We supply joinery shops and technical schools, which ask for one floor-standing saw for curves, bevels and slicing boards.
Please design a vertical wood band saw; we expect to sell 3,000 a year.

1. It cuts boards up to 280 mm tall, and reaches 310 mm from the blade to the frame.
2. It runs the endless blades that customers already stock: 2,953 mm long, 0.65 mm thick, 6 to 25 mm wide.
3. It sustains 100 N of cutting force at the teeth, at 650 to 850 m/min, from a 230 V, 50 Hz, 16 A socket.
4. The work surface measures at least 480 x 390 mm and stands 900 to 1,150 mm above the floor. It tilts from 0 to 45 degrees without shifting the line of cut, and carries 30 kg of work anywhere on it. Customers' mitre gauges run in grooves of 19.05 x 9.53 mm.
5. A rip fence sets widths up to 200 mm. It steadies boards on edge with a face at least 130 mm high, and gives less than 0.5 mm under a 100 N side push at the blade.
6. Blade tension can be let off and restored to the same setting in one hand movement, with no more than 150 N.
7. At any height setting, the blade is guarded in front and on both sides, except at the work and its guides. Opening a wheel cover stops the drive.
8. The blade stops within 10 s of the stop button, and the saw never restarts by itself after a power cut.
9. It connects to 100 mm extraction hose.
10. With its wheel covers shut, it fits within 1,050 x 850 mm of floor and 2,200 mm of height, and weighs no more than 150 kg.
11. The maker builds machines from sheet steel and castings. Its deburring drum takes pieces up to 300 mm; longer edges that a hand meets must be broken one by one, so keep them few.

**Design reasoning**

**What the blade asks of the machine**

1. **Power.** 100 N at 750 m/min (12.5 m/s) is 1,250 W, so I take a 1.5 kW single-phase motor. It draws 2,200 W / 230 V = 9.6 A, or 12 A at a power factor of 0.8.
2. **Blade pull.** The spring is set to 2.2 kN on the upper wheel, or 1.1 kN in each run of the blade. A 16 mm blade with 2.4 mm gullets then carries 1,100 / (13.6 x 0.65) = 124 MPa. The spring has a solid stop at 3.2 kN, and frame and axles are worked out for that; the wheels still have to be.

**Fitting 310 mm of throat round a 2,953 mm loop**

3. **Two wheels of 355 mm.** The loop fixes their centres at (2,953 − π x 355) / 2 = 919 mm. The returning blade runs up inside the column, so the throat is only 7 mm less than the wheel diameter.
   - Wheels of 320 mm would just reach the throat, but bend the blade to 210,000 x 0.65 / 320 = 427 MPa instead of 385 MPa.
   - Wheels of 400 mm bring the centres to 848 mm and cut the height under the guides from 329 to about 213 mm.
4. **A welded sheet frame.** The column is a closed tube of 2.66 mm S235, 131 mm deep, tapering from 122 mm wide at the foot to 79 mm. Just under the upper housing it is 92 mm wide. There 3.2 kN acts 218 mm from its middle and gives about 19 MPa in bending, taking it as a plain box. A cast frame with 8 mm walls would weigh nearly three times as much. The sheet frame is about 38 kg, so the saw would pass 150 kg.
5. **A separate stand.** A closed, tapered box of 1.52 mm sheet, 615 x 490 mm at the foot, brings the table to 1,011 mm.

**Driving and braking the lower wheel**

6. **Ribbed belt, pulleys 76 and 160 mm.** This gives 1,420 x 38 / 80 = 675 rpm and 752 m/min. A wheel on the motor shaft would run at 1,584 m/min. The force at the teeth is 10.1 x 80 / 38 / 0.1775 = 120 N.
7. **Overhung spindle.** It is C45, 30 mm, in a 6306 at the front and a floating 6205 at the rear. At 3.2 kN the bending at the front bearing is 3,200 x 67.5 mm = 216 N m, or 81 MPa. The pressed ring about doubles this, to 162 MPa, where C45 stands some 250 MPa in rotating bending. Three hollow jack screws hold the bearing case and bring the wheels into one plane. Their bushes are welded to two sheets, the housing's back wall and a cross box behind it.
8. **Braking.** The no-volt switch has a module that feeds the motor direct current when its coil drops.

**Tension that comes back to the same setting**

9. **Cam lever over a screw.** The knob's M12 rod sets a 353 N/mm die spring. The lever turns an eccentric through 180 degrees, drops the rod 14.9 mm and leaves the knob alone. With the screw alone, that stroke would take 8.5 turns each way. The cam rests 6 degrees past centre, so the load holds it. At 3.2 kN it asks 3,200 x 7.5 / 257 = 93 N at the grip, before friction. A friction of 0.15 on cam and shaft adds 3,200 x 0.15 x 29 / 257 = 54 N.
10. **Tracking.** The upper axle tilts 1 degree each way on a hinge, against a screw with a jam nut. At 3.2 kN its 17 mm seat takes 3,200 x 14 mm = 45 N m, or 93 MPa, without turning.

**Holding and covering the blade at every height**

11. **Guides.** Two side rollers and a thrust roller stand above the table, and three more below it. All are sealed 608 bearings on eccentric pins. A 30 x 16 mm steel post carries the upper set through 320 mm by rack and pinion, in 5.7 turns.
12. **Guards.** A folded guard travels with the post. Its fence side must stay open high up, where the wheel passes, so two telescoping shutters close that gap as the post sinks. Under the table a swing guard covers the rollers, and a narrow channel follows the blade up past the table's lower edge.
13. **Interlocks.** A switch behind each door lies in series with the main switch's coil.

**Tilting about the line of cut**

14. **Trunnion.** Its 100 mm arc is centred where the blade crosses the table top. A plain hinge 40 mm lower would shift the slot 40 x sin 45° = 28 mm.
15. **Table.** It is cast iron, 535 x 435 mm, with a 9 mm skin on ribs. A pin levels the two sides of the blade slit.
16. **Fence.** An extruded face 152 mm high stands for tall work and lies down to a 12 mm edge, so the guides can come low beside it. Its saddle rides an extruded rail and locks by a cam. For bevels the face turns round to the other side of its tube, on a second pair of clamp holes, and the saddle is set on the rail left of the blade, so that the work lies against the fence from above.

**How the pieces are made**

- Frame, stand and guards: laser-cut and folded to an inside radius of one thickness, then welded and powder-coated; the sliding shutters are only painted. Column lips, housing edges, both sills, roof rim and lip, the upper guard's long edges and stand laps are broken 0.4 mm on the belt grinder.
- Doors: drawn from 1.21 mm DC01, with rounded corners and a bow; their rims are broken 0.4 mm inside and out.
- Wheels, table, trunnion, slide and brackets: sand-cast with 1 to 2 degrees of draft and machining stock. Both wheels share their outer shape and differ in the core.
- Guide holders, cradle and handwheels: die-cast A380. One handwheel serves both post and tension.
- Rail, saddle and fence: sawn from 6063 extrusions.
- Dust ports: moulded ABS, one mould for both.
- Spindle, upper axle, pins and collars: turned; spindle and upper axle are ground where bearings sit.
- Bought: motor, switch with brake, door switches, lamp, blade, belt, springs, 11 bearings, feet, knobs, levers and fasteners.

**Order of assembly**

1. Weld and coat the frame and stand; bolt them together.
2. Fit door switches, ports and chip block.
3. Fit the spindle in its case, then motor, belt and lower wheel.
4. Build up cam, lifter, slide, spring and rod.
5. Fit post bracket, post and pinion, release lever, upper wheel, upper guard and roller guides.
6. Fit cradle, table, blade and lower guard, then rail and fence.
7. Hang the doors, wire up, and test earth and insulation.

**Check against the brief**

1. Height and throat: met, 329 mm under the guide arm and 348 mm at the throat plate.
2. Blades: sizes met; 25 mm lies on a 26 mm tyre. At the spring's stop such a blade gets only 1,600 / (22.6 x 0.65) = 109 MPa. Carbon steel asks about 100 MPa, bi-metal up to twice that; which kind customers stock must be asked. The tension scale also follows the wheel's height, so it is only a guide.
3. Force, speed and supply: met, 120 N, or 114 N with 5% lost in the belt, 752 m/min and 9.6 to 12 A.
4. Table size, height, tilt and gauge grooves: met; the guides must be wound up and the fence slid out before the table tilts. The 30 kg is to be tested: on the outer edge it asks 300 x 270 / 84 = 964 N of friction at the tilt lock. At 0.15 that takes 6.4 kN, or 10 N m and about 150 N of hand force on the 70 mm lever; if it slips, the lock needs a longer one. On the front edge the load also lifts the trunnion's rear cheek with 300 x 270 / 44 = 1,840 N; how far the table dips is still to be worked out. On a bevel, work must be held up to a fence that stands uphill of the blade, and a slip can take a hand into the blade. So the fence also stands downhill, with its face turned round, at widths up to 225 mm; the scale doesn't reach there, so they are set by rule. 30 kg at 45 degrees press on it with 300 x sin 45° = 212 N, and the fence's own 2.5 kg or so add 25 x sin 45° = 18 N. Friction on the table takes none of this while the work slides along the fence. The lock's 700 N hold only about 2 x 700 x 0.15 = 210 N of these 230 N, so the fence can slip. Before release a second clamp of 700 N must grip the rail just below the saddle; the two then hold about 420 N. If it is 25 mm long, it leaves widths up to 200 mm. The hold is to be tested before release.
5. Fence width and height: met; the whole saddle stays on the rail to 225 mm, but the cam runs off at the widest settings. Stiffness is to be tested; the tube alone gives 0.07 mm.
6. Tension release: one movement met; force to be tested, as 93 + 54 = 147 N is hardly under the limit. Above it, the lever must be lengthened.
7. Guarding: to be tested with a probe. Drive stop: missed. An opened door drops the drive, but the door switches are plain sprung plungers without positive opening, and need trying at each blade change. One that sticks leaves the wheels driven behind an open door, so before release both must give way to switches with a key on the door: drawing it out forces the contacts apart, and they stay apart with the door lifted off its hinges. Still to be worked out are room for their larger bodies beside the side window and the upper guard's travel, a seat for the key in the bowed doors, its way into the housing, and the run of the leads.
8. Stopping: to be tested, about 4 s estimated. No restart: met, as the no-volt switch drops out and stays out. After a power cut the brake has no supply and the wheels coast.
9. Hose: met; the ports taper from 100 to 98.5 mm.
10. Size: met with the lamp bent in over the table, 920 x 746 mm and 1,975 mm high at the most, as the fence lock and the release lever swing. Mass: met, about 130 kg.
11. Edges: partly missed, as those to be broken one by one aren't few. A hand meets the doors' rims, the lips behind them and the upper guard's edges at each blade change, so these are broken too. The guide post's four long edges, which hang bare below the upper housing, are still square and must be broken too before release; they add 2.1 m. What else stays square lies under the stand, on its top or behind the upper wheel, where a hand doesn't work in use. The doors alone have 3.2 m of rim, which with its inner and outer edge takes about 6.5 m of grinding; the lips and the guard's edges take about 10 m more. To make them few, rims and lips must be hemmed, or the buyer asked whether the maker can take on this grinding.

Three changes asked for before release aren't in the model yet: it still has the plunger door switches, only one clamp to hold the fence on the rail, and square edges on the guide post.

Two more points stay open. With the guides right down the post hangs 376 mm below its bracket to the thrust roller, and 100 N there bends it about 0.8 mm; if cuts suffer, a post 20 mm thick halves that. Running at 3.2 kN instead of 2.2 kN shortens spindle bearing life about (3.2 / 2.2)³ = 3 times, to some 1,700 hours for the rear 6205 (3,430 N, C = 14 kN). The hours wanted are a question for the buyer.

design.py (build123d, millimetres) builds the pieces and their assembly, and ends with product, the parts list, where each made piece names the folder of its shop programs. Its other words: bodies: what moves as one, the first standing still; joins: how the copies of a body hold; joints: a tree, each at 0 in the pose drawn; after: joints that move first; stops: copies that meet at the end of a range; loops: pins that close a linkage; couples: gears, screws, belts and cables; followers: pushed along until they touch; springs: their two ends; cables: drawn only; order: each copy with the way it comes from, and how far; show: about six seconds of the product at work; along: threaded on before the wire is fixed; carries: the load of its use; yearly: how many are made in a year; spec: the ratings, loads, sizes and flows of such a product; drives: what moves each axis; tools: tool points with their payload; harnesses: wires and cables with their ends, holds and runs, cut to length. Part 1 of 7:

FILE: design.py
"""Steel-frame 14-inch wood band saw, 230 V. The motor side is the rear (-y), the doors are the front (+y), the column is at +x."""

from math import acos, asin, atan2, cos, degrees, hypot, pi, radians, sin, sqrt, tan

from build123d import *


UP, DOWN, LEFT, RIGHT, FRONT, REAR = (0, 0, 1), (0, 0, -1), (-1, 0, 0), (1, 0, 0), (0, 1, 0), (0, -1, 0)
ADD, CUT, KEEP = Mode.ADD, Mode.SUBTRACT, Mode.INTERSECT


def polar(r, angle, centre=(0, 0)):
    return centre[0] + r * cos(radians(angle)), centre[1] + r * sin(radians(angle))


# Stock sheet and plate
GUARD_T, DOOR_T, STAND_T, WALL_T, STRIP_T, BASE_T = 1.21, 1.21, 1.52, 2.66, 3.04, 3.42
GIB_T, PLATE_T, BAR_T, RAIL_T, PANE_T, LINK_T, LEAF_T, LABEL_T = 4.76, 6.35, 7.94, 9.53, 3, 1.9, 0.76, 0.46
EDGE_BREAK = 0.4  # on cut edges that a hand meets

# Castings, mouldings and tapped holes
DRAFT, STOCK = 2, 2  # degrees from the parting, and machining allowance
MOULD_DRAFT, DIE_DRAFT = 0.6, 1.5
SHUT_OFF, GATE_SUNK = 3.5, 0.6  # degrees where the halves of a mould shut on each other, and the room for a gate's vestige
RING_GATE, GATE_SINK = 0.5, 0.9  # width of a gate round a bore, and of the countersink that cuts it away
SAND_FILLET, DIE_FILLET, MOULD_FILLET = 2, 0.6, 0.7
PITCH = {3: 0.5, 4: 0.7, 5: 0.8, 6: 1, 8: 1.25, 10: 1.5, 12: 1.75, 16: 2}
WELD_NUT, WELD_HOLE, WELD_COLLAR = {5: (9, 4), 8: (14, 6.5)}, {5: 7, 8: 10.5}, {5: 0.7, 8: 0.9}  # DIN 929: across flats and height, hole in the sheet, height of the collar

# Stand and base
STAND_Z0, STAND_Z1, BASE_Z = 22, 366, 403
STAND_FOOT, STAND_TOP = (307.5, 245), (272, 186)  # half length, half width
STAND_RETURN, STAND_LAP, STAND_FLANGE = 37, 18, 42
STAND_H = STAND_Z1 - STAND_Z0
END_LEAN, PANEL_LEAN = (degrees(atan2(foot - top, STAND_H)) for foot, top in zip(STAND_FOOT, STAND_TOP))
BASE_X, BASE_Y = 267.5, 180
CORNERS = [(-1, -1), (1, -1), (1, 1), (-1, 1)]
FEET = [(i * 290, j * 218) for i, j in CORNERS]
BASE_BOLTS = [(i * 253, j * 166) for i, j in CORNERS]
BASE_SPACER = (10, 16, BASE_Z - BASE_T - STAND_Z1)  # bore, outside, length

# Frame
SIDE_X, THROAT_X, WEB_X = -248, 134, 144
COLUMN_X_TOP, COLUMN_X_FOOT = 213, 256
COLUMN_Y, BACK_Y, CHANNEL_Y, FRONT_Y = 27, 48, 100, 158
INSIDE_X, INSIDE_Y = SIDE_X + WALL_T, BACK_Y + WALL_T
TOP_Z, SILL_Z_SIDE, SILL_Z_THROAT, SILL_X, SILL_NOTCH = 1820, 1430, 1390, -180, (20, 100)
LIP, ROOF_LIP = 20, 19
WALL_TOP = TOP_Z - WALL_T
COLUMN_LEAN = atan2(COLUMN_X_FOOT - COLUMN_X_TOP, WALL_TOP - BASE_Z)
SILL_ANGLE = degrees(atan2(SILL_Z_SIDE - SILL_Z_THROAT, THROAT_X - SIDE_X))
HOUSING_RIB_XS, HOUSING_RIB_Y, HOUSING_RIB_TOP = (96, 113), 100, 1790
HOUSING_SECTION = [(SIDE_X + LIP, FRONT_Y), (SIDE_X, FRONT_Y), (SIDE_X, BACK_Y), (THROAT_X, BACK_Y)]
DECK_Z, SHELF_Z, STEP_X, SHELF_X = 918, 893, -130, -274
SHELF_UNDER = SHELF_Z - PLATE_T
BOX_X, BOX_Z0, BOX_Z1 = -230, 653, 804
GUSSET_XS, GUSSET_REACH, GUSSET_DROP = (-232, STEP_X - BASE_T), 38, 47
WINDOW_Y, WINDOW_Z, WINDOW_W, WINDOW_H = 119, 1737, 44, 68
WINDOW_SCREWS = [(WINDOW_Y + i * 27, WINDOW_Z + j * 38) for i, j in CORNERS]
RATING_AT, RATING_W, RATING_H = (90, 1433), 73, 55

# Wheels and blade
AXLE_X, LOWER_Z, CENTRES, BLADE_Y = -38, 704, 919, 128
UPPER_Z = LOWER_Z + CENTRES
WHEEL_R, TYRE_T, RIM_W, RIM_T = 177.5, 2.5, 28, 10
RIM_R, RIM_STOCK, HUB_R, DISH_R = WHEEL_R - TYRE_T, 4, 27, 89
HUB_REAR, HUB_FRONT = -14, 26  # from the middle of the blade
HUB_BORE, HUB_SEAT, HUB_GROOVE, HUB_CLIP_T = 39.98, 12, (42.5, 1.85), 1.75  # housing seats 6203, grooves DIN 472
HUB_CLIP_ZS = (HUB_REAR + HUB_SEAT, HUB_FRONT - HUB_SEAT - HUB_CLIP_T)
HUB_GROOVE_ZS = (HUB_CLIP_ZS[0] + HUB_CLIP_T - HUB_GROOVE[1], HUB_CLIP_ZS[1])  # each clip lies on the inner wall of its groove
WHEEL_HOLES = ((130, 58, 0), (59, 25, 18))  # circle radius, diameter, first angle; ten on each circle
BLADE_W, BLADE_WIDEST, BLADE_T, BLADE_TEETH, GULLET = 16, 25, 0.65, 465, 2.4  # 4 teeth an inch
BLADE_X = AXLE_X - WHEEL_R - BLADE_T / 2

# Lower spindle and drive
CASE_D, CASE_Y0, CASE_Y1, CASE_FLANGE_Y, CASE_FLANGE_T = 76, -14, 76, 54, 12
CASE_HEAD_D, CASE_HEAD_Y, CASE_FLANGE_R, CASE_FLAT = 88, 42, 53, -51
SPINDLE_BEARINGS, BEARING_YS, BEARING_WS, BEARING_FLOAT = (6205, 6306), (-10, 51), (15, 19), 1  # rear, front; the front one locates the spindle
REAR_SHOULDER, SEAT_END = (y + width for y, width in zip(BEARING_YS, BEARING_WS))
CASE_BORES, CASE_LIP, CASE_SHOULDER, CASE_GROOVE = (52.01, 72.01), 46, 63, (75, 2.65)  # housing seats 6205 and 6306, H7; groove DIN 472
JACK_R, JACK_ANGLES, JACK_HEAD_Y, JACK_NUT_Y = 79, (0, 90, 180), 22, 10
JACK_D, JACK_PITCH, JACK_BORE, JACK_HEX, JACK_STUD_L = 14, 1.5, 8.5, 19, 70
BUSH_D, BUSH_L = 22, BACK_Y - COLUMN_Y + 2.5
JACK_COLLAR, JACK_RELIEF = (23, 2), (11.8, 3)  # diameter, length
JACKS = [polar(JACK_R, a, (AXLE_X, LOWER_Z)) for a in JACK_ANGLES]
SPINDLE_D, SPINDLE_SEATS, SPINDLE_FIT, SPINDLE_THREAD = 30, (25.01, 30.01), 29.98, 16  # shaft seats 6205 and 6306, keyed shaft 30
SPINDLE_Y0, SPINDLE_SHOULDER, SPINDLE_END = BEARING_YS[0] + 0.5, BLADE_Y + HUB_FRONT - 2, 182
SPINDLE_WASHER = (17, 45, 6)
SPINDLE_BODY, SPINDLE_STEP, SPINDLE_RELIEF = 37, (31, 5), (13, 4)
KEY_W, KEY_H, KEY_SUNK, KEYWAY, KEY_Y, KEY_L = 8, 7, 4, 3.3, 76, 70  # DIN 6885
END_THREAD = 19
CAP_T, CAP_H, CAP_R, CAP_SCREW_R = 1.9, 17, 23.5, 31.5
CAP_SCREWS = [polar(CAP_SCREW_R, k * 90) for k in range(4)]
BELT_Y, RIBS, RIB_PITCH, RIB_H, RIB_WIDTHS, BELT_BACK = 83, 8, 2.34, 2, (2, 0.54), 1.5  # ribbed belt 8 PJ
DRIVEN_R, DRIVER_R = 80, 38  # 1420 rpm gives 675 rpm and 750 m/min
PULLEY_HALF, PULLEY_HUB, DRIVEN_HUB, PULLEY_NOSE, PULLEY_STOCK, MOTOR_SHAFT_D = 10, 22, 25, 21, 2.5, 24
DRIVEN_REAR, DRIVEN_FRONT, DRIVER_REAR, SET_SCREW_Z = SEAT_END - BELT_Y, BLADE_Y + HUB_REAR - BELT_Y, -24, -17
MOTOR_X, MOTOR_Z, MOTOR_Y = -13, 529, BACK_Y - BAR_T
MOTOR_L, MOTOR_R, COWL_R, COWL_L = 274, 76, 89, 78
MOTOR_BOLT_R, MOTOR_SPIGOT, MOTOR_BORE = 57.5, 95, 95.06  # IEC 90 B14: circle 115, spigot 95 j6 in a bore F7, shaft 24 x 50
EAR_R, EAR_SWING = 104, 3  # the motor plate swings about one ear and is clamped at the other
MOTOR_EARS = [(MOTOR_X + i * EAR_R, MOTOR_Z) for i in (-1, 1)]
MOTOR_BOLTS = [polar(MOTOR_BOLT_R, 45 + k * 90) for k in range(4)]
FINS_Z0, FINS_Z1, BOX_DECK = COWL_L - MOTOR_L - 14, -28, 82
MOTOR_GLAND, MOTOR_GLAND_L = (6, 97, -156), 19
COWL_SCREW_ANGLES, TIE_ANGLES, FIN_PITCH, GRILLE_PITCH = (90, 210, 330), (34, 146, 214, 326), 10, 7
BELT_SPAN = hypot(MOTOR_X - AXLE_X, MOTOR_Z - LOWER_Z)
BELT_LEAN = degrees(atan2(MOTOR_Z - LOWER_Z, AXLE_X - MOTOR_X))
BRUSH_AT = (95, 850)
BRUSH_ANGLE = degrees(atan2(BRUSH_AT[1] - LOWER_Z, AXLE_X - BRUSH_AT[0]))
BRUSH_REACH = hypot(BRUSH_AT[0] - AXLE_X, BRUSH_AT[1] - LOWER_Z) - WHEEL_R
CHIP_AT, CHIP_SCREW_YS, CHIP_T, CHIP_KERF, CHIP_SLOT = (-222, 770), (70, 100), 9, 3.175, BLADE_Y - BLADE_WIDEST / 2 - 1
CHIP_OUTLINE = [(x, y, 2) for x, y in ((-20, INSIDE_Y + 4), (32, INSIDE_Y + 4), (32, 150), (-20, 150))]
CHIP_CROSSING = (BLADE_X - CHIP_AT[0]) * sqrt(2)

# Dust ports for 100 mm hose
PORT_D, PORT_WALL, PORT_L, PORT_CUFF, PORT_ANGLE, PORT_W, PORT_H, PORT_T = 100, 2.5, 94, 70, 45, 104, 147, 3
PORT_CORNER, PORT_GRILLE, PORT_SCREWS = 10, (PORT_L - 9, PORT_L - 4), [(i * 42, j * 62) for i, j in CORNERS]
REAR_PORT, SIDE_PORT = (-190, BACK_Y, 483), (SIDE_X, 103, 809)

# Doors
DOOR_X0, DOOR_X1, DOOR_EDGE, DOOR_CROWN, DOOR_CORNER, DOOR_ROUND, DOOR_GAP = -243, 153, 16, 13, 16, 6, 0.2
DOOR_MID, DOOR_HALF = (DOOR_X0 + DOOR_X1) / 2, (DOOR_X1 - DOOR_X0) / 2
DOOR_BOW = (DOOR_HALF**2 + DOOR_CROWN**2) / (2 * DOOR_CROWN)
FACET_EDGE, FACET_ANGLE, FACET_BLEND = 13, 33, 20  # the crescents at the top and foot of a door: depth of the pan there, slope, radius into the bow
UPPER_DOOR_Z, LOWER_DOOR_Z = (1446, 1403, 1804), (416, 416, 891)  # foot at the free edge, foot at the hinge, top
HINGE_D, HINGE_L, HINGE_REACH, DOOR_SWING = 10, 28, 5.5, 153
HINGE_X, HINGE_Y = DOOR_X1 + HINGE_REACH, FRONT_Y + HINGE_REACH
HINGE_ZS = (1482, 1721, 500, 820)
LATCH_Y, LATCH_ZS, LATCH_OPEN, LATCH_PLAY = 144, (1613, 660), 90, 0.6
STUD_Y, STUD_D, STUD_L, STUD_THREAD, STUD_PLAY = 163.5, 8, 23, 11, 0.6
LATCH_AXLE_L, LATCH_R, LATCH_BACK, LATCH_FLOOR, LATCH_FACE, LATCH_BORE = 12, 28, 6, 20.6, 23, 6.2
LATCH_SHOULDER = LATCH_AXLE_L - WALL_T + WELD_COLLAR[5]  # the axle seats on the collar of its weld nut
SIGHT_X, SIGHT_Z, SIGHT_W, SIGHT_H = 79, 1503, 60, 50
SIGHT_RIVETS = [(i * 35, j * 29) for i, j in CORNERS]
SIGHT_GAP = 0.6

# Handwheels of the tensioner and the guide post; heights from the end of the hub
HANDWHEEL_R, HANDWHEEL_CUP, HANDWHEEL_CROWN, HANDWHEEL_FACE = 52, 44.3, 31, 55
HANDWHEEL_BORE, HANDWHEEL_CORE, HANDWHEEL_HUB, HANDWHEEL_PIN = 12, 11.4, 22, 9
SPOKE_LINE, SPOKE_T = [(12.8, 18), (HANDWHEEL_CUP + 2, 28)], 4.5  # the underside of the dished spokes
CRANK_R, CRANK_THREAD = 38, 9
CRANK_POCKET = (CRANK_R - 4.2, HANDWHEEL_CUP + 1.5, -4.4, 4.4, 3)

# Tensioner; heights from the upper axle
ROD_Y, ROD_D, ROD_FIT, ROD_PITCH, ROD_FOOT, KNOB_W = 93, 12, 11.95, 1.75, -130, 213
ROD_TOP = KNOB_W + HANDWHEEL_HUB
ROD_THREAD, ROD_FOOT_D = (-119, -72), 9.4
WAY, WAY_Y, WAY_PLAY, KEEPER_U = 47, 100, 0.3, 36
WAY_HALF, WAY_BACK, WAY_FRONT = WAY - WAY_PLAY, INSIDE_Y + WAY_PLAY, WAY_Y - WAY_PLAY
KEEPER_SCREW_WS = (-78, 22, 122)
SPRING_D, SPRING_FREE, SPRING_SQUEEZE, SPRING_TRAVEL = 32, 51, 6.2, 3  # die spring of 353 N/mm: 2.2 kN as fitted, 3.2 kN at its stop
SEAT_W, SPRING_L, NUT_H, CHEEK_U = -41, SPRING_FREE - SPRING_SQUEEZE, 20, 34
NUT_HALF, STOP_D, STOP_BORE, STOP_SUNK = 25, 16, 12.6, 5
NUT_W = SEAT_W - SPRING_L - NUT_H
PIVOT_Y, PIVOT_W, TAIL_Y, TRACK_W, TRACK_LOCK_Y = 75, 22, 66, -66, BACK_Y - 2
SLIDE_PARTING, SLIDE_FLOOR, SLIDE_TOP, SLIDE_FOOT, SLIDE_PAD_Y, SLIDE_NOSE = 53, 60, 34, -80, 66, ROD_Y + 20
SEAT_T, SEAT_SUNK, LINK_PAD_US, TAIL_WAY_Y = 11, 3.5, (18, KEEPER_U - 1), 78
TAIL_WAY = [(22, SEAT_W - 20), (22, SEAT_W + 17, 10), (-22, SEAT_W + 17, 10), (-22, SEAT_W - 20)]
KNUCKLE_HALF, ROOT_D, ROD_HOLE, PIVOT_TIGHT, PIVOT_FREE = CHEEK_U - WAY_PLAY, 28, 15, 9.97, 10.03
CAM_W, CAM_R, CAM_THROW, CAM_REST, CAM_Y, CAM_PIN_R = 79, 19, 7.5, 96, 66, 16.5  # 6 degrees past centre; its stroke frees the spring and leaves the blade slack
CAM_SCREWS = [(i * 20, CAM_W + j * 29) for i, j in CORNERS]
CAM_L, CAM_BORE, CAM_SHAFT_D, CAM_SHAFT_Y0, CAM_SPIGOT_D, CAM_SPIGOT_Y, CAM_BLOCK_TOP = 16, 20, 19.95, -8, 32, 40, CAM_W + 39
CAM_FACE, CAM_ROOF = CAM_Y + 0.3, CAM_W + CAM_THROW * sin(radians(CAM_REST)) + CAM_R
STOP_PIN_D, STOP_GROOVE, STOP_GROOVE_DEEP = 6, 6.6, 6
LIFTER_PARTING, LIFTER_PAD_Y, LIFTER_BOSS_Y = 97, 84, ROD_Y + 16
LIFTER_FOOT, LIFTER_TOP, THRUST_H, THRUST_SEAT = 57, 121, 9, 26.5
COLLAR_D, COLLAR_BORE, COLLAR_H = 26, ROD_D + 0.1, 14
LEVER_ANGLE, LEVER_L, LEVER_Y, LEVER_SWING = 232, 257, -28, 180
GRIP_L, GRIP_R, GRIP_WALL, GRIP_FLOOR, GRIP_CAP, GRIP_HOLE = 102, 16, 3.5, 3.5, 3, 8.5
GRIP_FINGERS, GRIP_TURN = [30 + 19 * k for k in range(4)], 240
POINTER_AT, POINTER_Y, POINTER_ANGLE, POINTER_ARM, POINTER_THREAD = (47, -108), 108.2, -17, 28, 8
LINK_Y, LINK_W, LINK_PITCH, LINK_SCREWS = 106, 9, 10, [(u, SEAT_W + 5) for u in (23, 31)]
LINK_FRONT = LINK_Y + LINK_T
POINTER_PIN = (POINTER_AT[0] - POINTER_ARM * cos(radians(POINTER_ANGLE)), POINTER_AT[1] - POINTER_ARM * sin(radians(POINTER_ANGLE)))
TENSION_TICKS = [(*polar(87, angle), *polar(99, angle)) for angle in (168 - POINTER_ANGLE + 4 * k for k in range(6))]
SCALE_PLATE_Y, SCALE_PLATE_X, SCALE_PLATE_Z = 105, (22, 130), (1460, 1524)
NUT_TRAVEL, NUT_RISE, TRACKING = 15, 8, 1
TRACK_BAR_WS, SLIDE_RELIEF = (NUT_W + NUT_H + NUT_RISE, -40), (SLIDE_FLOOR + 1, -9)  # the slide's back clears the bar up to this y and height
COLLAR_WS = (LIFTER_FOOT - COLLAR_H - 0.3, LIFTER_TOP + THRUST_H)
ROD_PIN_WS = (NUT_W - NUT_TRAVEL - 2, *(w + COLLAR_H / 2 for w in COLLAR_WS), KNOB_W + HANDWHEEL_PIN)
HUB_Y0, HUB_Y1, HUB_PIN_Y, LEVER_HUB_D, LEVER_D, LEVER_FIT = -45, CAM_SPIGOT_Y - 0.3, 28, 30, 14, 13.9
LEVER_ENDS, LEVER_FLAT, HUB_SOCKET = (-10, LEVER_L + 10), (LEVER_L - 15, -5), HUB_Y1 - CAM_SHAFT_Y0 + 2
LEVER_SEAT, LEVER_SEAT_HALF = 6, 5  # the flat under the set screw
LEVER_PIN_WAY = polar(1, LEVER_ANGLE - CAM_REST)
AXLE_ROOT_Y, AXLE_NOSE_Y, AXLE_SEAT_Y, AXLE_D, AXLE_ROOT_D = 68, 109, BLADE_Y + HUB_REAR, 16.99, ROOT_D + 0.04
AXLE_END = BLADE_Y + HUB_FRONT - 0.5
AXLE_COLLAR, SPACER_RING = (32, 3), (17.5, 23, HUB_FRONT - HUB_REAR - 2 * HUB_SEAT)
RAIL_US = [i * (WAY + RAIL_T / 2) for i in (1, -1)]
TRACK_SCREW_L, WING_Z, WING_HUB, WING_THREAD, WING_L, WING_TIP, WING_ANGLE = 70, 18, 28, 15, 64, 16, 4
WING_END = WING_L + WING_TIP / 2 - 0.25
TRACK_STOP_Y = INSIDE_Y + BAR_T + PITCH[10]  # a bonded nut meets the bar before the wheel can lean on the pointer

# Guide post
POST_X, POST_W, POST_Y0, POST_Y1, POST_Z0, POST_Z1 = -181, 30, 55.5, 71.5, 1282, 1817
POST_UP, POST_DOWN = 81, 239  # 10 to 330 above the table
BRACKET_Z0, BRACKET_Z1, BRACKET_Y, BRACKET_HALF = 1436, 1568, 96, 36
BRACKET_SCREWS = [(POST_X + i * 27.5, 1504 + j * 55) for i, j in CORNERS]
POST_LOCK_Z, PINION_Z, PINION_Y, MODULE, PINION_TEETH = 1504, 1518, 85, 1, 18
RACK_U, RACK_W, RACK_Z0, RACK_Z1, RACK_SCREW_ZS = -9, 12, 1357, 1800, (1373, 1785)
RACK_X, ARM_SCREW_Z = POST_X + RACK_U, 1296
POST_STOP_Z, POST_STOP_THREAD, ARM_SCREW_SUNK = BRACKET_Z1 + POST_DOWN + 4.25, 12, 6.5
HANDWHEEL_X, CRANK_ANGLE = -253, -30
DRAG_SPRING, DRAG_NUT_H = (8.2, 20, 0.8, 1.1), 4  # bore, outside, thickness, height as set: 0.9 N m of drag hold the unlocked post, which asks 0.33
WHEEL_COLLAR = (HANDWHEEL_BORE + 0.1, 28, 4)  # bore, outside, length
GUARD_X, GUARD_Y0, GUARD_Y1, GUARD_Z0, GUARD_Z1, GUARD_STEP_Z = -229, 98, 151, 1288, 1694, 1314
SPACER_W, SPACER_Z0, SPACER_Z1, SPACER_SCREW_ZS, SPACER_SCREW_SUNK, SPACER_THREAD = POST_W, 1320, BRACKET_Z0 - POST_UP, (1329, 1346), 5.5, 12
COVER_X0, COVER_X1, GUARD_LIP, GUARD_SLIT = -210.5, -183, 6.7, 3
GUARD_INSIDE, WHEEL_WAY = (GUARD_Y0 + GUARD_T, GUARD_Y1 - GUARD_T), (110, GUARD_Y1 - GUARD_LIP)  # from y, to y
SHUTTER_T, SHUTTER_L, SHUTTER_LAP, SHUTTER_PLAY, SHUTTER_LIFT = 0.76, 130, 10, 0.35, 5
SHUTTER_XS = [COVER_X1 - GUARD_T - k * (SHUTTER_T + SHUTTER_PLAY) for k in (1, 2)]  # upper, lower: the faces toward the blade
GUARD_SIDE_X, LEDGE_Y, LEDGE_Z, HOOK_Y, HOOK_X = SHUTTER_XS[1] - SHUTTER_PLAY, 108, 1286, 105, SILL_X + 5
SHUTTER_FEET = (LEDGE_Z + SHUTTER_LIFT, LEDGE_Z + SHUTTER_PLAY)  # the upper one hangs on the sill; the lower one stands in the bend of the ledge
SHUTTER_DROP = SHUTTER_FEET[1] - SHUTTER_FEET[0] + SHUTTER_L - SHUTTER_LAP  # of the lower one, until it hangs on the upper one
HOOK_Z = SILL_Z_SIDE - (SILL_X - SIDE_X) * tan(radians(SILL_ANGLE)) + WALL_T * cos(radians(SILL_ANGLE))
GUARD_SIDE_Z = SHUTTER_FEET[1] - SHUTTER_DROP + SHUTTER_LAP + POST_DOWN
HEIGHT_SCREW_AT, HEIGHT_TIP = (-152, 144), (-45, -27)  # the tip along the sill and under it, from the screw
HEIGHT_TICKS = [(k, 5 if k % 10 else 9) for k in range(0, 331, 5)]  # place, length
PINION_R = MODULE * PINION_TEETH / 2
PINION_HUB, PINION_PIN, PINION_SHAFT_D, BACKLASH, RACK_TOP = 11, 12, 9.96, 0.08, PINION_Y - PINION_R + MODULE
RACK_GAPS = [PINION_Z + k * pi * MODULE for k in range(-42, 81)]
BRACKET_BACK, BRACKET_FRONT, BRACKET_SIDE, POST_PLAY, SIDE_PLAY = INSIDE_Y + GIB_T, POST_Y1 + 10, POST_X + BRACKET_HALF, 0.1, 0.015
POST_WAY = (-POST_W / 2 - SIDE_PLAY, POST_W / 2 + 0.3)
SIDE_SCREW_ZS, SIDE_SCREW_L = (1461, 1547), 30  # two brass-tipped screws keep the post on the milled side of its way
RACK_WAY = (POST_WAY[0], RACK_U + RACK_W / 2 + 1, RACK_TOP + 0.7)  # from, to, floor
PINION_WINDOW = [(RACK_U + u, PINION_Z + w, 6.5) for u, w in ((-RACK_W / 2 - 0.5, -16), (RACK_W / 2 + PINION_HUB, -16), (RACK_W / 2 + PINION_HUB, 16), (-RACK_W / 2 - 0.5, 16))]
SHAFT_X0, SHAFT_STEP_X, SHAFT_NECK_X, SHAFT_X1, SHAFT_HEAD_D = HANDWHEEL_X - HANDWHEEL_HUB, SIDE_X + 4, BRACKET_SIDE - 1, BRACKET_SIDE + 15, HANDWHEEL_BORE - 0.04
SHAFT_THREAD_D, SHAFT_THREAD = 8, (BRACKET_SIDE + 2 - RACK_X, SHAFT_X1 - RACK_X)
POST_MID_Y = (POST_Y0 + POST_Y1) / 2
POST_LOCK_L = 16

# Roller guides; places from the blade and the side rollers' height
UPPER_GUIDE_Z, LOWER_GUIDE_Z = 1272, 920
ROLLER_Y, ROLLER_R, ROLLER_W, ROLLER_THROW, PIN_L = 122, 11, 7, 1, 21  # bearings 608
SIDE_ROLLER_U, THRUST_U, THRUST_W = ROLLER_R + BLADE_T / 2 + 0.1, 9.8, 27
THRUST_Y = BLADE_Y - BLADE_W / 2 - 0.4 - ROLLER_W
ROLLERS = [(-SIDE_ROLLER_U, ROLLER_Y, 0), (SIDE_ROLLER_U, ROLLER_Y, 0), (THRUST_U, THRUST_Y, THRUST_W)]
ROLLER_CAP_D, ROLLER_CAP_L, ROLLER_CAP_FLOOR, ROLLER_CAP_BORES = 15, 9, 3.5, (5.3, 9)
TAIL_LOCK_Y, SIDE_LOCK_Y, THRUST_LOCK_Y = 66, 112, 102
TAIL_D, TAIL_W, TAIL_FLAT, TAIL_SPIGOT, ARM_Y0, ARM_Y1 = 12, -4, -5, 8, 55, 78
HOLDER_HALF, HOLDER_PARTING, HEAD_US, HEAD_TOP = 24, 106, (-14, 21), THRUST_W + 10
BLADE_SLOT_W, BLADE_SLOT_Y = 5, THRUST_Y + ROLLER_W - 2.6  # the back of the blade meets the thrust roller alone
PIN_BORE, PIN_D, PIN_COLLAR, PIN_SEAT, PIN_THREAD = 10, 9.95, 12, 7.99, 11
HOLDER_CORES = [*[(PIN_BORE - 0.5, (u, y, w + ROLLER_THROW)) for u, y, w in ROLLERS], (TAIL_SPIGOT - 0.5, (0, ROLLER_Y, TAIL_W)), (11, (-5, THRUST_Y, THRUST_W + ROLLER_THROW))]  # diameter, place
ARM_U0, ARM_W0, ARM_POST, ARM_LEDGE, ARM_SCREW_W, TONGUE_Y = -13.5, -13, POST_X - BLADE_X, POST_Z0 - UPPER_GUIDE_Z, ARM_SCREW_Z - UPPER_GUIDE_Z, 82.5
FOOT_W, FOOT_T, FOOT_HALF, FOOT_YS, DIE_STOCK = SHELF_Z - LOWER_GUIDE_Z, 6, 31, (57, 69, 80), 0.6  # rear, parting, front
GUIDE_FOOT_SCREWS, TAIL_Y0 = [(i * 24, FOOT_YS[1]) for i in (-1, 1)], ARM_Y0 + 3

# Guard under the table; u from the blade, heights from the shelf
LOWER_GUARD_Y, LOWER_GUARD_HALF, LOWER_GUARD_REAR, LOWER_GUARD_H = BLADE_Y + BLADE_WIDEST / 2 + 3 + GUARD_T, 27, 123, 64  # inside; room for the widest blade
GUARD_CHANNEL_HALF, GUARD_CHANNEL_REAR, GUARD_CHANNEL_ZS = 4.5, 118, (41, 100.5)  # narrow enough to enter the throat of the tilted table
GUARD_PIVOT, GUARD_SWING, GUARD_ARM_W, GUARD_HEEL_R, GUARD_HEEL_ANGLE = (66, 122), 60, 16, 5, 40
GUARD_HEEL = polar((STEP_X - BLADE_X - GUARD_PIVOT[0] - GUARD_HEEL_R) / cos(radians(GUARD_HEEL_ANGLE)), GUARD_HEEL_ANGLE + GUARD_SWING, GUARD_PIVOT)  # swung open, it meets the deck
GUARD_PIVOT_HOLE, GUARD_PIN_AT, GUARD_PIN_D, GUARD_PIN_L = 6.2, (15, FRONT_Y - 2.5), 4, 10

# Table and trunnion; u and w from the tilt axis, where the blade crosses the top
TABLE_Z, TABLE_L, TABLE_W, TABLE_H, TABLE_SKIN, TABLE_RIM = 1011, 535, 435, 30, 9, 7
TABLE_U0, TABLE_Y0, TILT = -270, -113, 45
TABLE_U1, TABLE_Y1 = TABLE_U0 + TABLE_L, TABLE_Y0 + TABLE_W
MITRE_US, MITRE_W, MITRE_H = (-169, 164), 19.05, 9.53  # mitre groove 3/4 x 3/8 inch
INSERT_D, INSERT_T, THROAT_D, TABLE_PIN_W, TABLE_PIN_L = 72, 5, 62, -20, 32
INSERT_R = INSERT_D / 2 - 0.1
TABLE_PIN_D, TABLE_PIN_HEAD = 8, (14, 7)  # the head's diameter, and the room for fingers behind it
SLIT_W = 3.175
TABLE_BEVEL, TABLE_CORNER, TABLE_DRAFT = 1.2, 3, 1.1
TABLE_STOCK, TABLE_WEB, TABLE_RIB_US, TABLE_RIB_Y, TABLE_RIB, TABLE_THREAD = 3, MITRE_H + 7, (-118, 108), 215, 6, 18
TRUNNION_R, TRUNNION_Y0, TRUNNION_Y1, TRUNNION_CHEEK, TRUNNION_FLANGE = 100, 2, 52, 12, 10
TRUNNION_MID = (TRUNNION_Y0 + TRUNNION_Y1) / 2
SLOT_R, CLAMP_ANGLE, GUIDE_ANGLE = 84, 12, 38  # from straight down, toward the column
CLAMP_AT, GUIDE_PIN_AT = (polar(SLOT_R, a - 90) for a in (CLAMP_ANGLE, GUIDE_ANGLE))
TILT_POINTER_ANGLE = -17
TILT_POINTER_AT = polar(TRUNNION_R + 13, TILT_POINTER_ANGLE - 90)
GUIDE_PIN_D, GUIDE_PIN_L, GUIDE_PIN_HOLE, SLOT_PLAY = 8, 30, 7.98, 0.15
TRUNNION_BOLT_US, TRUNNION_SLOT = (-75, -40, 40, 75), (CLAMP_ANGLE - TILT - 90 + degrees(SLOT_PLAY / SLOT_R), GUIDE_ANGLE + 6 - 90, GUIDE_PIN_D + 2 * SLOT_PLAY)  # from, to, width
TILT_TICKS, TICK_W, TICK_DEEP = [(TILT_POINTER_ANGLE - k - 90, 5 if k % 15 else 9) for k in range(0, TILT + 1, 5)], 0.8, 0.3  # angle, length
CRADLE_US, CRADLE_FOOT, CRADLE_TOP, CRADLE_WALL, CRADLE_THREAD = (-52, 85.5), SHELF_Z - TABLE_Z, -56, 4, 16
CHEEK_Y, CRADLE_RIB_Y, CRADLE_RIB_R = TRUNNION_Y0 + TRUNNION_CHEEK, TRUNNION_Y1 - TRUNNION_CHEEK, SLOT_R - 9
CRADLE_BOLTS, CRADLE_HOLE_AT, CRADLE_HOLE = [(u, y) for u in (-43, 35) for y in (11, 41)], (76, -80), 6
STOP_AT = (30, 110)

# Rail and fence; the fence's u is from its face
RAIL_U0, RAIL_L, RAIL_BOLT_US, RAIL_BOLT_Y = -387, 700, (-200, 0, 200), 315
RAIL_EDGE, RAIL_Y0, RAIL_Y1, RAIL_TOP, RAIL_STEP, RAIL_FOOT, RAIL_FLANGE, RAIL_WALL = 309, 346, 381, -15, -23, -48, 4, 2.5
RAIL_PORTS, RAIL_PORT_D, RECESS = [(334.5, -26, 90), (370, -41, 90)], 2.8, 0.5  # place, and angle of the opening
SCALE_U0, SCALE_L, SCALE_Y0, SCALE_Y1 = -22, 265, 353.5, 369.5
RAIL_TICKS = ([(k, SCALE_Y1 - 1, k, SCALE_Y1 - (4 if k % 5 else 5 if k % 10 else 6.5)) for k in range(SCALE_L + 1)]
              + [(k * 25.4 / 8, SCALE_Y0 + 1, k * 25.4 / 8, SCALE_Y0 + (4 if k % 8 else 6.5)) for k in range(84)] + [(0, SCALE_Y0 + 8, SCALE_L, SCALE_Y0 + 8)])
FENCE_U, FENCE_H, FENCE_W, FENCE_WALL, FENCE_Y0, FENCE_Y1, FENCE_GAP = 116, 152, 35, 2.5, -55, 402, 0.5
SADDLE_U0, SADDLE_U1, SADDLE_Y0, SADDLE_Y1, SADDLE_TOP, SADDLE_FOOT, END_CAP_T = -52, 88, 330, 404.5, -6, -44, 2
SADDLE_SKIN, SADDLE_HOOK, SKIRT_YS, BEAD_D, SADDLE_WALL = SADDLE_TOP - 5, -29, (400, 402.5), 10.4, 6.6
SADDLE_PORTS, SADDLE_PORT_D, SADDLE_BOSS_D = [(342.3, -22, 180), (388, -24, 270)], 2.3, 6.6
LENS_AT, LENS_D, LENS_SUNK = (SCALE_U0, 363), 27, 3
TUBE, TUBE_WALL, TUBE_R, TUBE_Y0, TUBE_Y1, TUBE_W0 = 38.1, 2, 3, 55, FENCE_Y1 - 3, SADDLE_TOP + STRIP_T + BASE_T
SLOT_MOUTH, SLOT_W, SLOT_LIP, SLOT_FLOOR, SLOT_YS = 6.5, 10.5, 2, SADDLE_TOP - 7.5, (337.8, 396.2)  # T-slots for square nuts M6
GLIDE_US, GLIDE_YS, GLIDE_T = (46.5, 61.5), (TUBE_Y0 + 5, TUBE_Y0 + 35), 0.4
FENCE_PLATE_US, FENCE_SCREWS = (19, 85), [(u, y) for u in (25.5, 78.5) for y in SLOT_YS]
FENCE_CLAMP_YS, FENCE_TURNED_YS, FENCE_CLAMP_W = (180, 305), (155, 280), 13  # the second pair takes the face turned round, downhill of the blade
FENCE_SLEEVE = (6.4, 10, 40)  # bore, outside, length: each lever clamps through one onto the tube's inner wall
LOCK_U, LOCK_Y, LOCK_W, LOCK_R, LOCK_HALF, LOCK_THROW, LOCK_ANGLE = 50, 401, -29.5, 14, 8, 4.5, -45
WEDGE_RISE, WEDGE_HALF, WEDGE_BITE = 1.3, 22, 0.4  # rise a radian, half the face's angle, and the play and spring taken up when locked with 700 N
LOCK_HIGH, LOCK_BORE, LOCK_ROD_D, LOCK_THREAD, LOCK_STUD, LOCK_NOTCH = 180 - LOCK_ANGLE - 5, 6, 5.95, 10, 9, LOCK_HALF + 0.5
NOTCH_STEPS = ((RAIL_Y1 - 4, RAIL_TOP), (SLOT_YS[1] - 4, -9.9))  # rear end, roof
LOCK_DISC = polar(LOCK_THROW, LOCK_HIGH)
LOCK_END = (LOCK_DISC[0] + 23.5, LOCK_DISC[1])
LEAF_Y, LEAF_HOOK_W, LEAF_FOOT, LEAF_TIP, LEAF_TAB_W, LEAF_TAB_INSET = RAIL_Y1, RAIL_TOP + 2.7, SADDLE_FOOT - 0.5, -50.5, 14, 7

# Electrics
SWITCH_AT = (186, FRONT_Y, 1143)
SWITCH_SCREW, BUTTON_WS, BUTTON_TRAVEL = 44, (13, -11), 3
SWITCH_DEPTH, BRAKE_DEPTH = 42, 18
FUSE_Y, FUSE_RISE, FUSE_D, FUSE_PITCH, FUSE_THREAD, FUSE_L = 130, 670, 12, 1, 9, 32  # in the column's outer side, above the base
GLAND_XS, GLAND_Z, GLAND_D, GLAND_PITCH, GLAND_L, GLAND_THREAD = (160, 211), 667, 20, 1.5, 25, 8
GROMMET_AT, GROMMET_D = (168, COLUMN_Y, 1768), 16
CLIPS = [((101, 1785), 0), ((-219, 1785), 0), ((-234, 1658), -90)]  # cable's place, turn
CLIP_REACH = 12
LAMP_AT, LAMP_BASE = (SIDE_X, 76, 1648), (56, 65, 20)
LAMP_SCREWS = [(i * 16, j * 24) for i, j in CORNERS]
LAMP_NECK = [(-60, 0, 0), (-124, 3, 9), (-181, 22, 16), (-234, 49, 5), (-274, 76, -30), (-289, 96, -89), (-277, 108, -148), (-246, 113, -191), (-211, 114, -224)]
LAMP_AIM, NECK_D, NECK_RIBS = (0.72, -0.08, -0.69), 18, 80
EARTH_AT = (SWITCH_AT[0], COLUMN_Y + WALL_T, SWITCH_AT[2])  # behind the switch opening
MAINS_D, LAMP_CABLE_D, CLIP_H = 7.1, 5.6, 4
COIL_AT, COIL_R, COIL_TURNS, PLUG_AT = (18, -3), 46, 4, (120, -49, BASE_Z + 18.5)
PLUG_L = 62
SENSOR_T, SENSOR_YS, SENSOR_HALF, PLUNGER_D, PLUNGER_HOLE, PLUNGER_TRAVEL = 12, (118, 151), 12, 6, 8, 3  # door switches
SENSOR_X = INSIDE_X + GIB_T + SENSOR_T / 2
SENSOR_RISE = sqrt((DOOR_CORNER - DOOR_T / 2) ** 2 - (DOOR_X0 + DOOR_CORNER - SENSOR_X) ** 2) - DOOR_CORNER
SENSOR_ZS = (UPPER_DOOR_Z[2] + SENSOR_RISE, LOWER_DOOR_Z[0] - SENSOR_RISE)  # under the rim of each door, at its free corner
SENSOR_SCREWS = [(126, 5.5), (143, -5.5)]
SENSOR_GROMMETS, SENSOR_CLIPS = [(THROAT_X, 84, z) for z in (WALL_TOP - 11, BASE_Z + 14)], [(-175, 92), (-40, 108), (75, 86)]

# Standard parts
SOCKET_HEAD = {3: 5.5, 4: 7, 5: 8.5, 6: 10, 8: 13, 10: 16}
SOCKET_KEY = {3: 2.5, 4: 3, 5: 4, 6: 5, 8: 6, 10: 8}
SPANNER = {3: 5.5, 4: 7, 5: 8, 6: 10, 8: 13, 10: 16, 16: 24}
BOLT_HEAD = {6: 4, 8: 5.3, 10: 6.4}
BEARINGS = {608: (8, 12.5, 22, 7), 6203: (17, 24.4, 40, 12), 6205: (25, 33.6, 52, 15), 6306: (30, 44.6, 72, 19)}  # bore, over the inner ring, outside, width
WASHER_T, SPRING_WASHER = 1.6, (8.1, 14.8, 2)  # bore, outside, thickness


def at(point, way=UP, turn=0):
    """A place whose z points the given way; its y stays upright, unless it is turned."""
    across = Vector(UP).cross(Vector(way))
    return Location(Plane(point, across if across.length else RIGHT, way)) * Rot(0, 0, turn)


def xy(z):
    return Plane.XY.offset(z)


def xz(y):
    """Sketch plane seen from the rear; it extrudes rearward."""
    return Plane.XZ.offset(-y)


def yz(x):
    return Plane.YZ.offset(x)


def block(x0, x1, y0, y1, z0, z1, mode=ADD):
    with Locations((x0, y0, z0)):
        Box(x1 - x0, y1 - y0, z1 - z0, align=Align.MIN, mode=mode)


def boss(d, length, places, way=UP, mode=ADD):
    with Locations(*[at(p, way) for p in places]):
        Cylinder(d / 2, length, align=(Align.CENTER, Align.CENTER, Align.MIN), mode=mode)


def drill(d, depth, places, way=UP):
    boss(d, depth, places, way, CUT)


def blind(d, depth, places, way=UP):
    """Holes that end in the drill's point."""
    drill(d, depth, places, way)
    with Locations(*[at(p, way) * Pos(0, 0, depth) for p in places]):
        Cone(d / 2, 0, d / 2 / tan(radians(70)), align=(Align.CENTER, Align.CENTER, Align.MIN), mode=CUT)


def core_hole(d, depth):
    """Drill and its depth under a blind thread."""
    return round(d - PITCH[d] + 0.01, 1), depth + 3 * PITCH[d]


def tap(d, depth, places, way=UP):
    """Blind threads."""
    drill(d, depth, places, way)
    blind(*core_hole(d, depth), places, way)


def countersink(d, places, way):
    """Seat of an ISO 10642 head."""
    with Locations(*[at(p, way) for p in places]):
        Cone(1.12 * d, d / 2, 0.62 * d, align=(Align.CENTER, Align.CENTER, Align.MIN), mode=CUT)


def mouth(d, places, way, width=0.5):
    """Lead-in of a bore."""
    with Locations(*[at(p, way) for p in places]):
        Cone(d / 2 + width, d / 2, width, align=(Align.CENTER, Align.CENTER, Align.MIN), mode=CUT)


def figure(points, mode=ADD):
    """Adds a polygon to the sketch; a third number rounds that corner."""
    face = Face(Wire.make_polygon([p[:2] for p in points]))
    for p in points:
        if len(p) > 2:
            face = face.fillet_2d(p[2], [face.vertices().sort_by_distance(p[:2])[0]])
    add(face, mode=mode)


def corners(x0, x1, y0, y1, r=0):
    return [(x, y, r)[: 3 if r else 2] for x, y in ((x0, y0), (x1, y0), (x1, y1), (x0, y1))]


def oblong(x0, x1, y0, y1, r=0, mode=ADD):
    figure(corners(x0, x1, y0, y1, r), mode)


def discs(d, places, mode=ADD):
    with Locations(*places):
        Circle(d / 2, mode=mode)


def arc_slot(r, start, end, width, centre=(0, 0), mode=ADD):
    SlotArc(Edge.make_three_point_arc(*[polar(r, a, centre) for a in (start, (start + end) / 2, end)]), width, mode=mode)


def hull(*circles, mode=ADD):
    """Adds the outline round circles (x, y, r) that follow each other anticlockwise."""
    points = []
    for (x0, y0, r0), (x1, y1, r1) in zip(circles, circles[1:] + circles[:1]):
        angle = degrees(atan2(y1 - y0, x1 - x0) - acos((r0 - r1) / hypot(x1 - x0, y1 - y0)))
        points += [polar(r0, angle, (x0, y0)), polar(r1, angle, (x1, y1))]
    figure(points, mode)
    for x, y, r in circles:
        discs(2 * r, [(x, y)], mode)


def turned(profile, mode=ADD):
    """Revolves a profile of (r, z) about z."""
    with BuildSketch(Plane.XZ) as half:
        figure(profile)
    revolve(half.sketch, Axis.Z, mode=mode)


def lean(height, draft=DRAFT):
    return abs(height) * tan(radians(draft))

def drafted(plane, outline, height, edge=0, draft=DRAFT, mode=ADD):
    """Draws an outline (points, or a sketch) out of the plane with draft; edge rounds its far rim."""
    with BuildSketch(plane) as base:
        figure(outline) if isinstance(outline, list) else add(outline)
    way = plane.z_dir * height
    for face in base.sketch.faces():
        solid = Solid.extrude_taper(face if face.normal_at().dot(way) > 0 else -face, way, draft)
        far = solid.faces().sort_by(Axis(plane.origin, way))[-1]
        add(solid.fillet(edge, far.edges()) if edge else solid, mode=mode)


def pocket(y0, y1, outline, r=3):
    """A pocket in a casting that is drawn along y, from its mouth to its rounded floor."""
    drafted(xz(y0), outline, y0 - y1, r, mode=CUT)


def inside_corners(body, least=0):
    """The sharp hollow edges of a casting that are longer than least."""
    sides, found = {}, ShapeList()
    for face in body.faces():
        for edge in face.edges():
            sides.setdefault(edge, []).append(face.normal_at(edge @ 0.5))
    for edge, (first, *others) in sides.items():
        if others and edge.length > least and first.dot(others[0]) < 0.7 and body.is_inside(edge @ 0.5 + (first - others[0]) / 20):
            found.append(edge)
    return found


def disc(d, place=(0, 0)):
    return Pos(*place) * Face(Wire.make_circle(d / 2))


def both_sides(half):
    """An outline that is symmetric about x = 0, from its right half."""
    return half + [(-x, *rest) for x, *rest in half[::-1]]


def cones(d, height, places, way=UP, draft=DIE_DRAFT, mode=CUT):
    """Cored holes or bosses that narrow from the diameter d at their places."""
    with Locations(*[at(p, way) for p in places]):
        Cone(d / 2, d / 2 - lean(height, draft), height, align=(Align.CENTER, Align.CENTER, Align.MIN), mode=mode)


def ribs_round(count, first, outline, thick, root):
    """Radial ribs of an outline (r, z); they thin away from the height root."""
    tip = max((z for _, z in outline), key=lambda z: abs(z - root))
    with BuildPart(mode=Mode.PRIVATE) as web:
        with BuildSketch(Plane.XZ):
            figure(outline)
        extrude(amount=thick, both=True)
        with BuildSketch(Plane.YZ):
            figure(both_sides([(thick / 2, root), (thick / 2 - lean(tip - root, MOULD_DRAFT), tip)]))
        extrude(amount=max(outline)[0], mode=KEEP)
    add([Rot(0, 0, first + k * 360 / count) * web.part for k in range(count)])


def bent(points, t, radius=1):
    """Adds the section of a folded sheet: the points run along one face, the metal lies to their left; the inside radius is in thicknesses."""
    r = radius * t
    p = [Vector(*q) for q in points]
    ways = [(b - a).normalized() for a, b in zip(p, p[1:])]
    left = [Vector(-w.Y, w.X) for w in ways]
    near, far = [points[0]], [tuple(p[0] + left[0] * t)[:2]]
    for k in range(1, len(p) - 1):
        outer = ways[k - 1].cross(ways[k]).Z > 0
        q = p[k] + (left[k - 1] + left[k]) * (t / (1 + left[k - 1].dot(left[k])))
        near.append((*points[k], r + t if outer else r))
        far.append((q.X, q.Y, r if outer else r + t))
    figure(near + [points[-1], tuple(p[-1] + left[-1] * t)[:2]] + far[::-1])


def folded(points, t, flanges):
    """Adds a sheet whose outer face has these corners, anticlockwise from outside, with flanges folded inward at radius t.
    flanges: {edge: (angle, length, short at its start, short at its end)}; a negative shortening lengthens the leg alone."""
    p = [Vector(c) for c in points]
    normal = (p[1] - p[0]).cross(p[2] - p[1]).normalized()
    ways = [(b - a).normalized() for a, b in zip(p, p[1:] + p[:1])]
    back = [2 * t * tan(radians(flanges[k][0] / 2)) if k in flanges else 0 for k in range(len(p))]
    flat = [p[k] + (ways[k] * back[k - 1] - ways[k - 1] * back[k]) / ways[k - 1].cross(ways[k]).length for k in range(len(p))]
    extrude(Face(Wire.make_polygon(flat)), t, dir=-normal)
    for k, (angle, length, start, end) in flanges.items():
        out, span = ways[k].cross(normal), (flat[(k + 1) % len(p)] - flat[k]).length
        a, b = flat[k] + ways[k] * max(start, 0), flat[k] + ways[k] * (span - max(end, 0))
        hinge = Axis(a - normal * 2 * t, ways[k])
        revolve(Face(Wire.make_polygon([a, b, b - normal * t, a - normal * t])), hinge, angle)
        a, b = flat[k] + ways[k] * start, flat[k] + ways[k] * (span - end)
        leg = Face(Wire.make_polygon([a, b, b + out * (length - back[k]), a + out * (length - back[k])]))
        add(Solid.extrude(leg, normal * -t).rotate(hinge, angle))


def slits(width, length, deep, places):
    """Rectangular holes, cut down from their places."""
    with Locations(*places):
        Box(width, length, deep, align=(Align.CENTER, Align.CENTER, Align.MAX), mode=CUT)


def break_ends(part, *ends):
    """Breaks the upright edges where a folded sheet ends; each end is given by an axis and a place on it."""
    for axis, place in ends:
        chamfer(part.edges().filter_by(Axis.Z).filter_by_position(axis, place - 0.1, place + 0.1), EDGE_BREAK)


def ticks(lines):
    """Engraves the lines (x0, y0, x1, y1) of a scale."""
    add([Pos((x0 + x1) / 2, (y0 + y1) / 2, LABEL_T) * Rot(0, 0, degrees(atan2(y1 - y0, x1 - x0))) * Box(hypot(x1 - x0, y1 - y0), 0.25, 0.5, mode=Mode.PRIVATE) for x0, y0, x1, y1 in lines], mode=CUT)


def scallops(r, d, count, z0, z1, first=0):
    """Finger grooves round a knob."""
    drill(d, z1 - z0, [(*polar(r, first + k * 360 / count), z0) for k in range(count)])


# Stand


def stand_end_sheet():
    (x0, y0), (x1, y1) = STAND_FOOT, STAND_TOP
    corner = degrees(acos(sin(radians(END_LEAN)) * sin(radians(PANEL_LEAN))))
    with BuildPart(mode=Mode.PRIVATE) as part:
        folded([(x0, -y0, 0), (x0, y0, 0), (x1, y1, STAND_H), (x1, -y1, STAND_H)], STAND_T,
               {0: (90 + END_LEAN, STAND_FLANGE, 11, 11), 1: (corner, STAND_RETURN, 1, 0), 2: (90 - END_LEAN, STAND_FLANGE, 2, 2), 3: (corner, STAND_RETURN, 0, 1)})
        drill(11, 5, [(x, y, -1) for x, y in FEET if x > 0])
        drill(WELD_HOLE[8], 5, [(x, y, STAND_H + 1) for x, y in BASE_BOLTS if x > 0], DOWN)
    return part.part


def make_stand_end():
    """The returns have their outer edges broken where they lap the panels."""
    with BuildPart() as part:
        add(stand_end_sheet())
        laps = part.edges().filter_by(lambda edge: edge.bounding_box().size.Z > STAND_H / 2).sort_by(Axis.X)[:4].sort_by(Axis.Y)
        chamfer([laps[0], laps[-1]], EDGE_BREAK)
    return part.part


def make_stand_panel():
    """Spot-welded behind the returns of the two ends."""
    inset, behind, high = STAND_RETURN - STAND_LAP, STAND_T / cos(radians(PANEL_LEAN)), STAND_H - 2.5
    x0, y0 = STAND_FOOT[0] - inset, STAND_FOOT[1] - behind
    x1, y1 = x0 - high * tan(radians(END_LEAN)), y0 - high * tan(radians(PANEL_LEAN))
    with BuildPart() as part:
        folded([(-x0, -y0, 0), (x0, -y0, 0), (x1, -y1, high), (-x1, -y1, high)], STAND_T, {0: (90 + PANEL_LEAN, 20, 26, 26), 2: (90 - PANEL_LEAN, 20, 26, 26)})
    return part.part


def make_foot():
    with BuildPart() as part:
        turned([(0, 0), (22, 0, 2), (22, 12, 3), (9, 14), (5, 14), (5, 49), (4, 50), (0, 50)])
    return part.part


def make_foot_plate():
    """Welded into a corner of the stand, it leads a foot's load into both walls."""
    u, v = (foot - place - walls * STAND_T / cos(radians(slope)) - lean(STAND_T + RAIL_T, slope) for foot, place, walls, slope in zip(STAND_FOOT, FEET[2], (1, 2), (END_LEAN, PANEL_LEAN)))
    with BuildPart() as part:
        with BuildSketch():
            figure([(u, v, 3), (-24, v, 2), (-24, 0, 2), (0, -36, 2), (u, -36, 2)])
            discs(10, [(0, 0)], CUT)
        extrude(amount=RAIL_T / 2, both=True)
    return part.part


def make_base_spacer():
    """Welded under the base, so that its bolt clamps through solid steel."""
    return make_ring(*BASE_SPACER)


def make_base():
    with BuildPart() as part:
        folded([(i * BASE_X, j * BASE_Y, 0) for i, j in CORNERS], BASE_T, {k: (90, BASE_Z - STAND_Z1, -3.2, -3.2) for k in range(4)})
        drill(9, BASE_T, [(x, y, 0) for x, y in BASE_BOLTS], DOWN)
    return part.part


# Welded frame: its pieces share the origin of the welding jig


def sill_z(x):
    return SILL_Z_SIDE - (x - SIDE_X) * tan(radians(SILL_ANGLE))


def port_opening(place):
    with BuildSketch(Plane(place)) as opening:
        Ellipse(PORT_D / 2 - PORT_WALL - 3, (PORT_D / 2 - PORT_WALL - 3) / cos(radians(PORT_ANGLE)))
        discs(4, PORT_SCREWS)
    extrude(opening.sketch, -WALL_T, mode=CUT)


def column_side():
    """The leaning outer face of the column; its y points to the front."""
    return Plane((COLUMN_X_FOOT, 0, BASE_Z), (sin(COLUMN_LEAN), 0, -cos(COLUMN_LEAN)), (cos(COLUMN_LEAN), 0, sin(COLUMN_LEAN)))


def fuse_place():
    return Location(column_side()) * Pos(-FUSE_RISE, FUSE_Y)


def make_column():
    """Two folded angles and the web close into a tube that widens toward the foot; this is the rear one."""
    with BuildPart() as part:
        with BuildSketch(xy(BASE_Z)):
            bent([(THROAT_X, CHANNEL_Y - WALL_T), (THROAT_X, COLUMN_Y), (COLUMN_X_FOOT, COLUMN_Y)], WALL_T)
        extrude(amount=WALL_TOP - BASE_Z)
        split(bisect_by=column_side().offset(-WALL_T), keep=Keep.BOTTOM)
        drill(GLAND_D, WALL_T, [(x, COLUMN_Y, GLAND_Z) for x in GLAND_XS], FRONT)
        drill(GROMMET_D, WALL_T, [GROMMET_AT], FRONT)
        drill(GROMMET_D, WALL_T, SENSOR_GROMMETS, RIGHT)
    return part.part
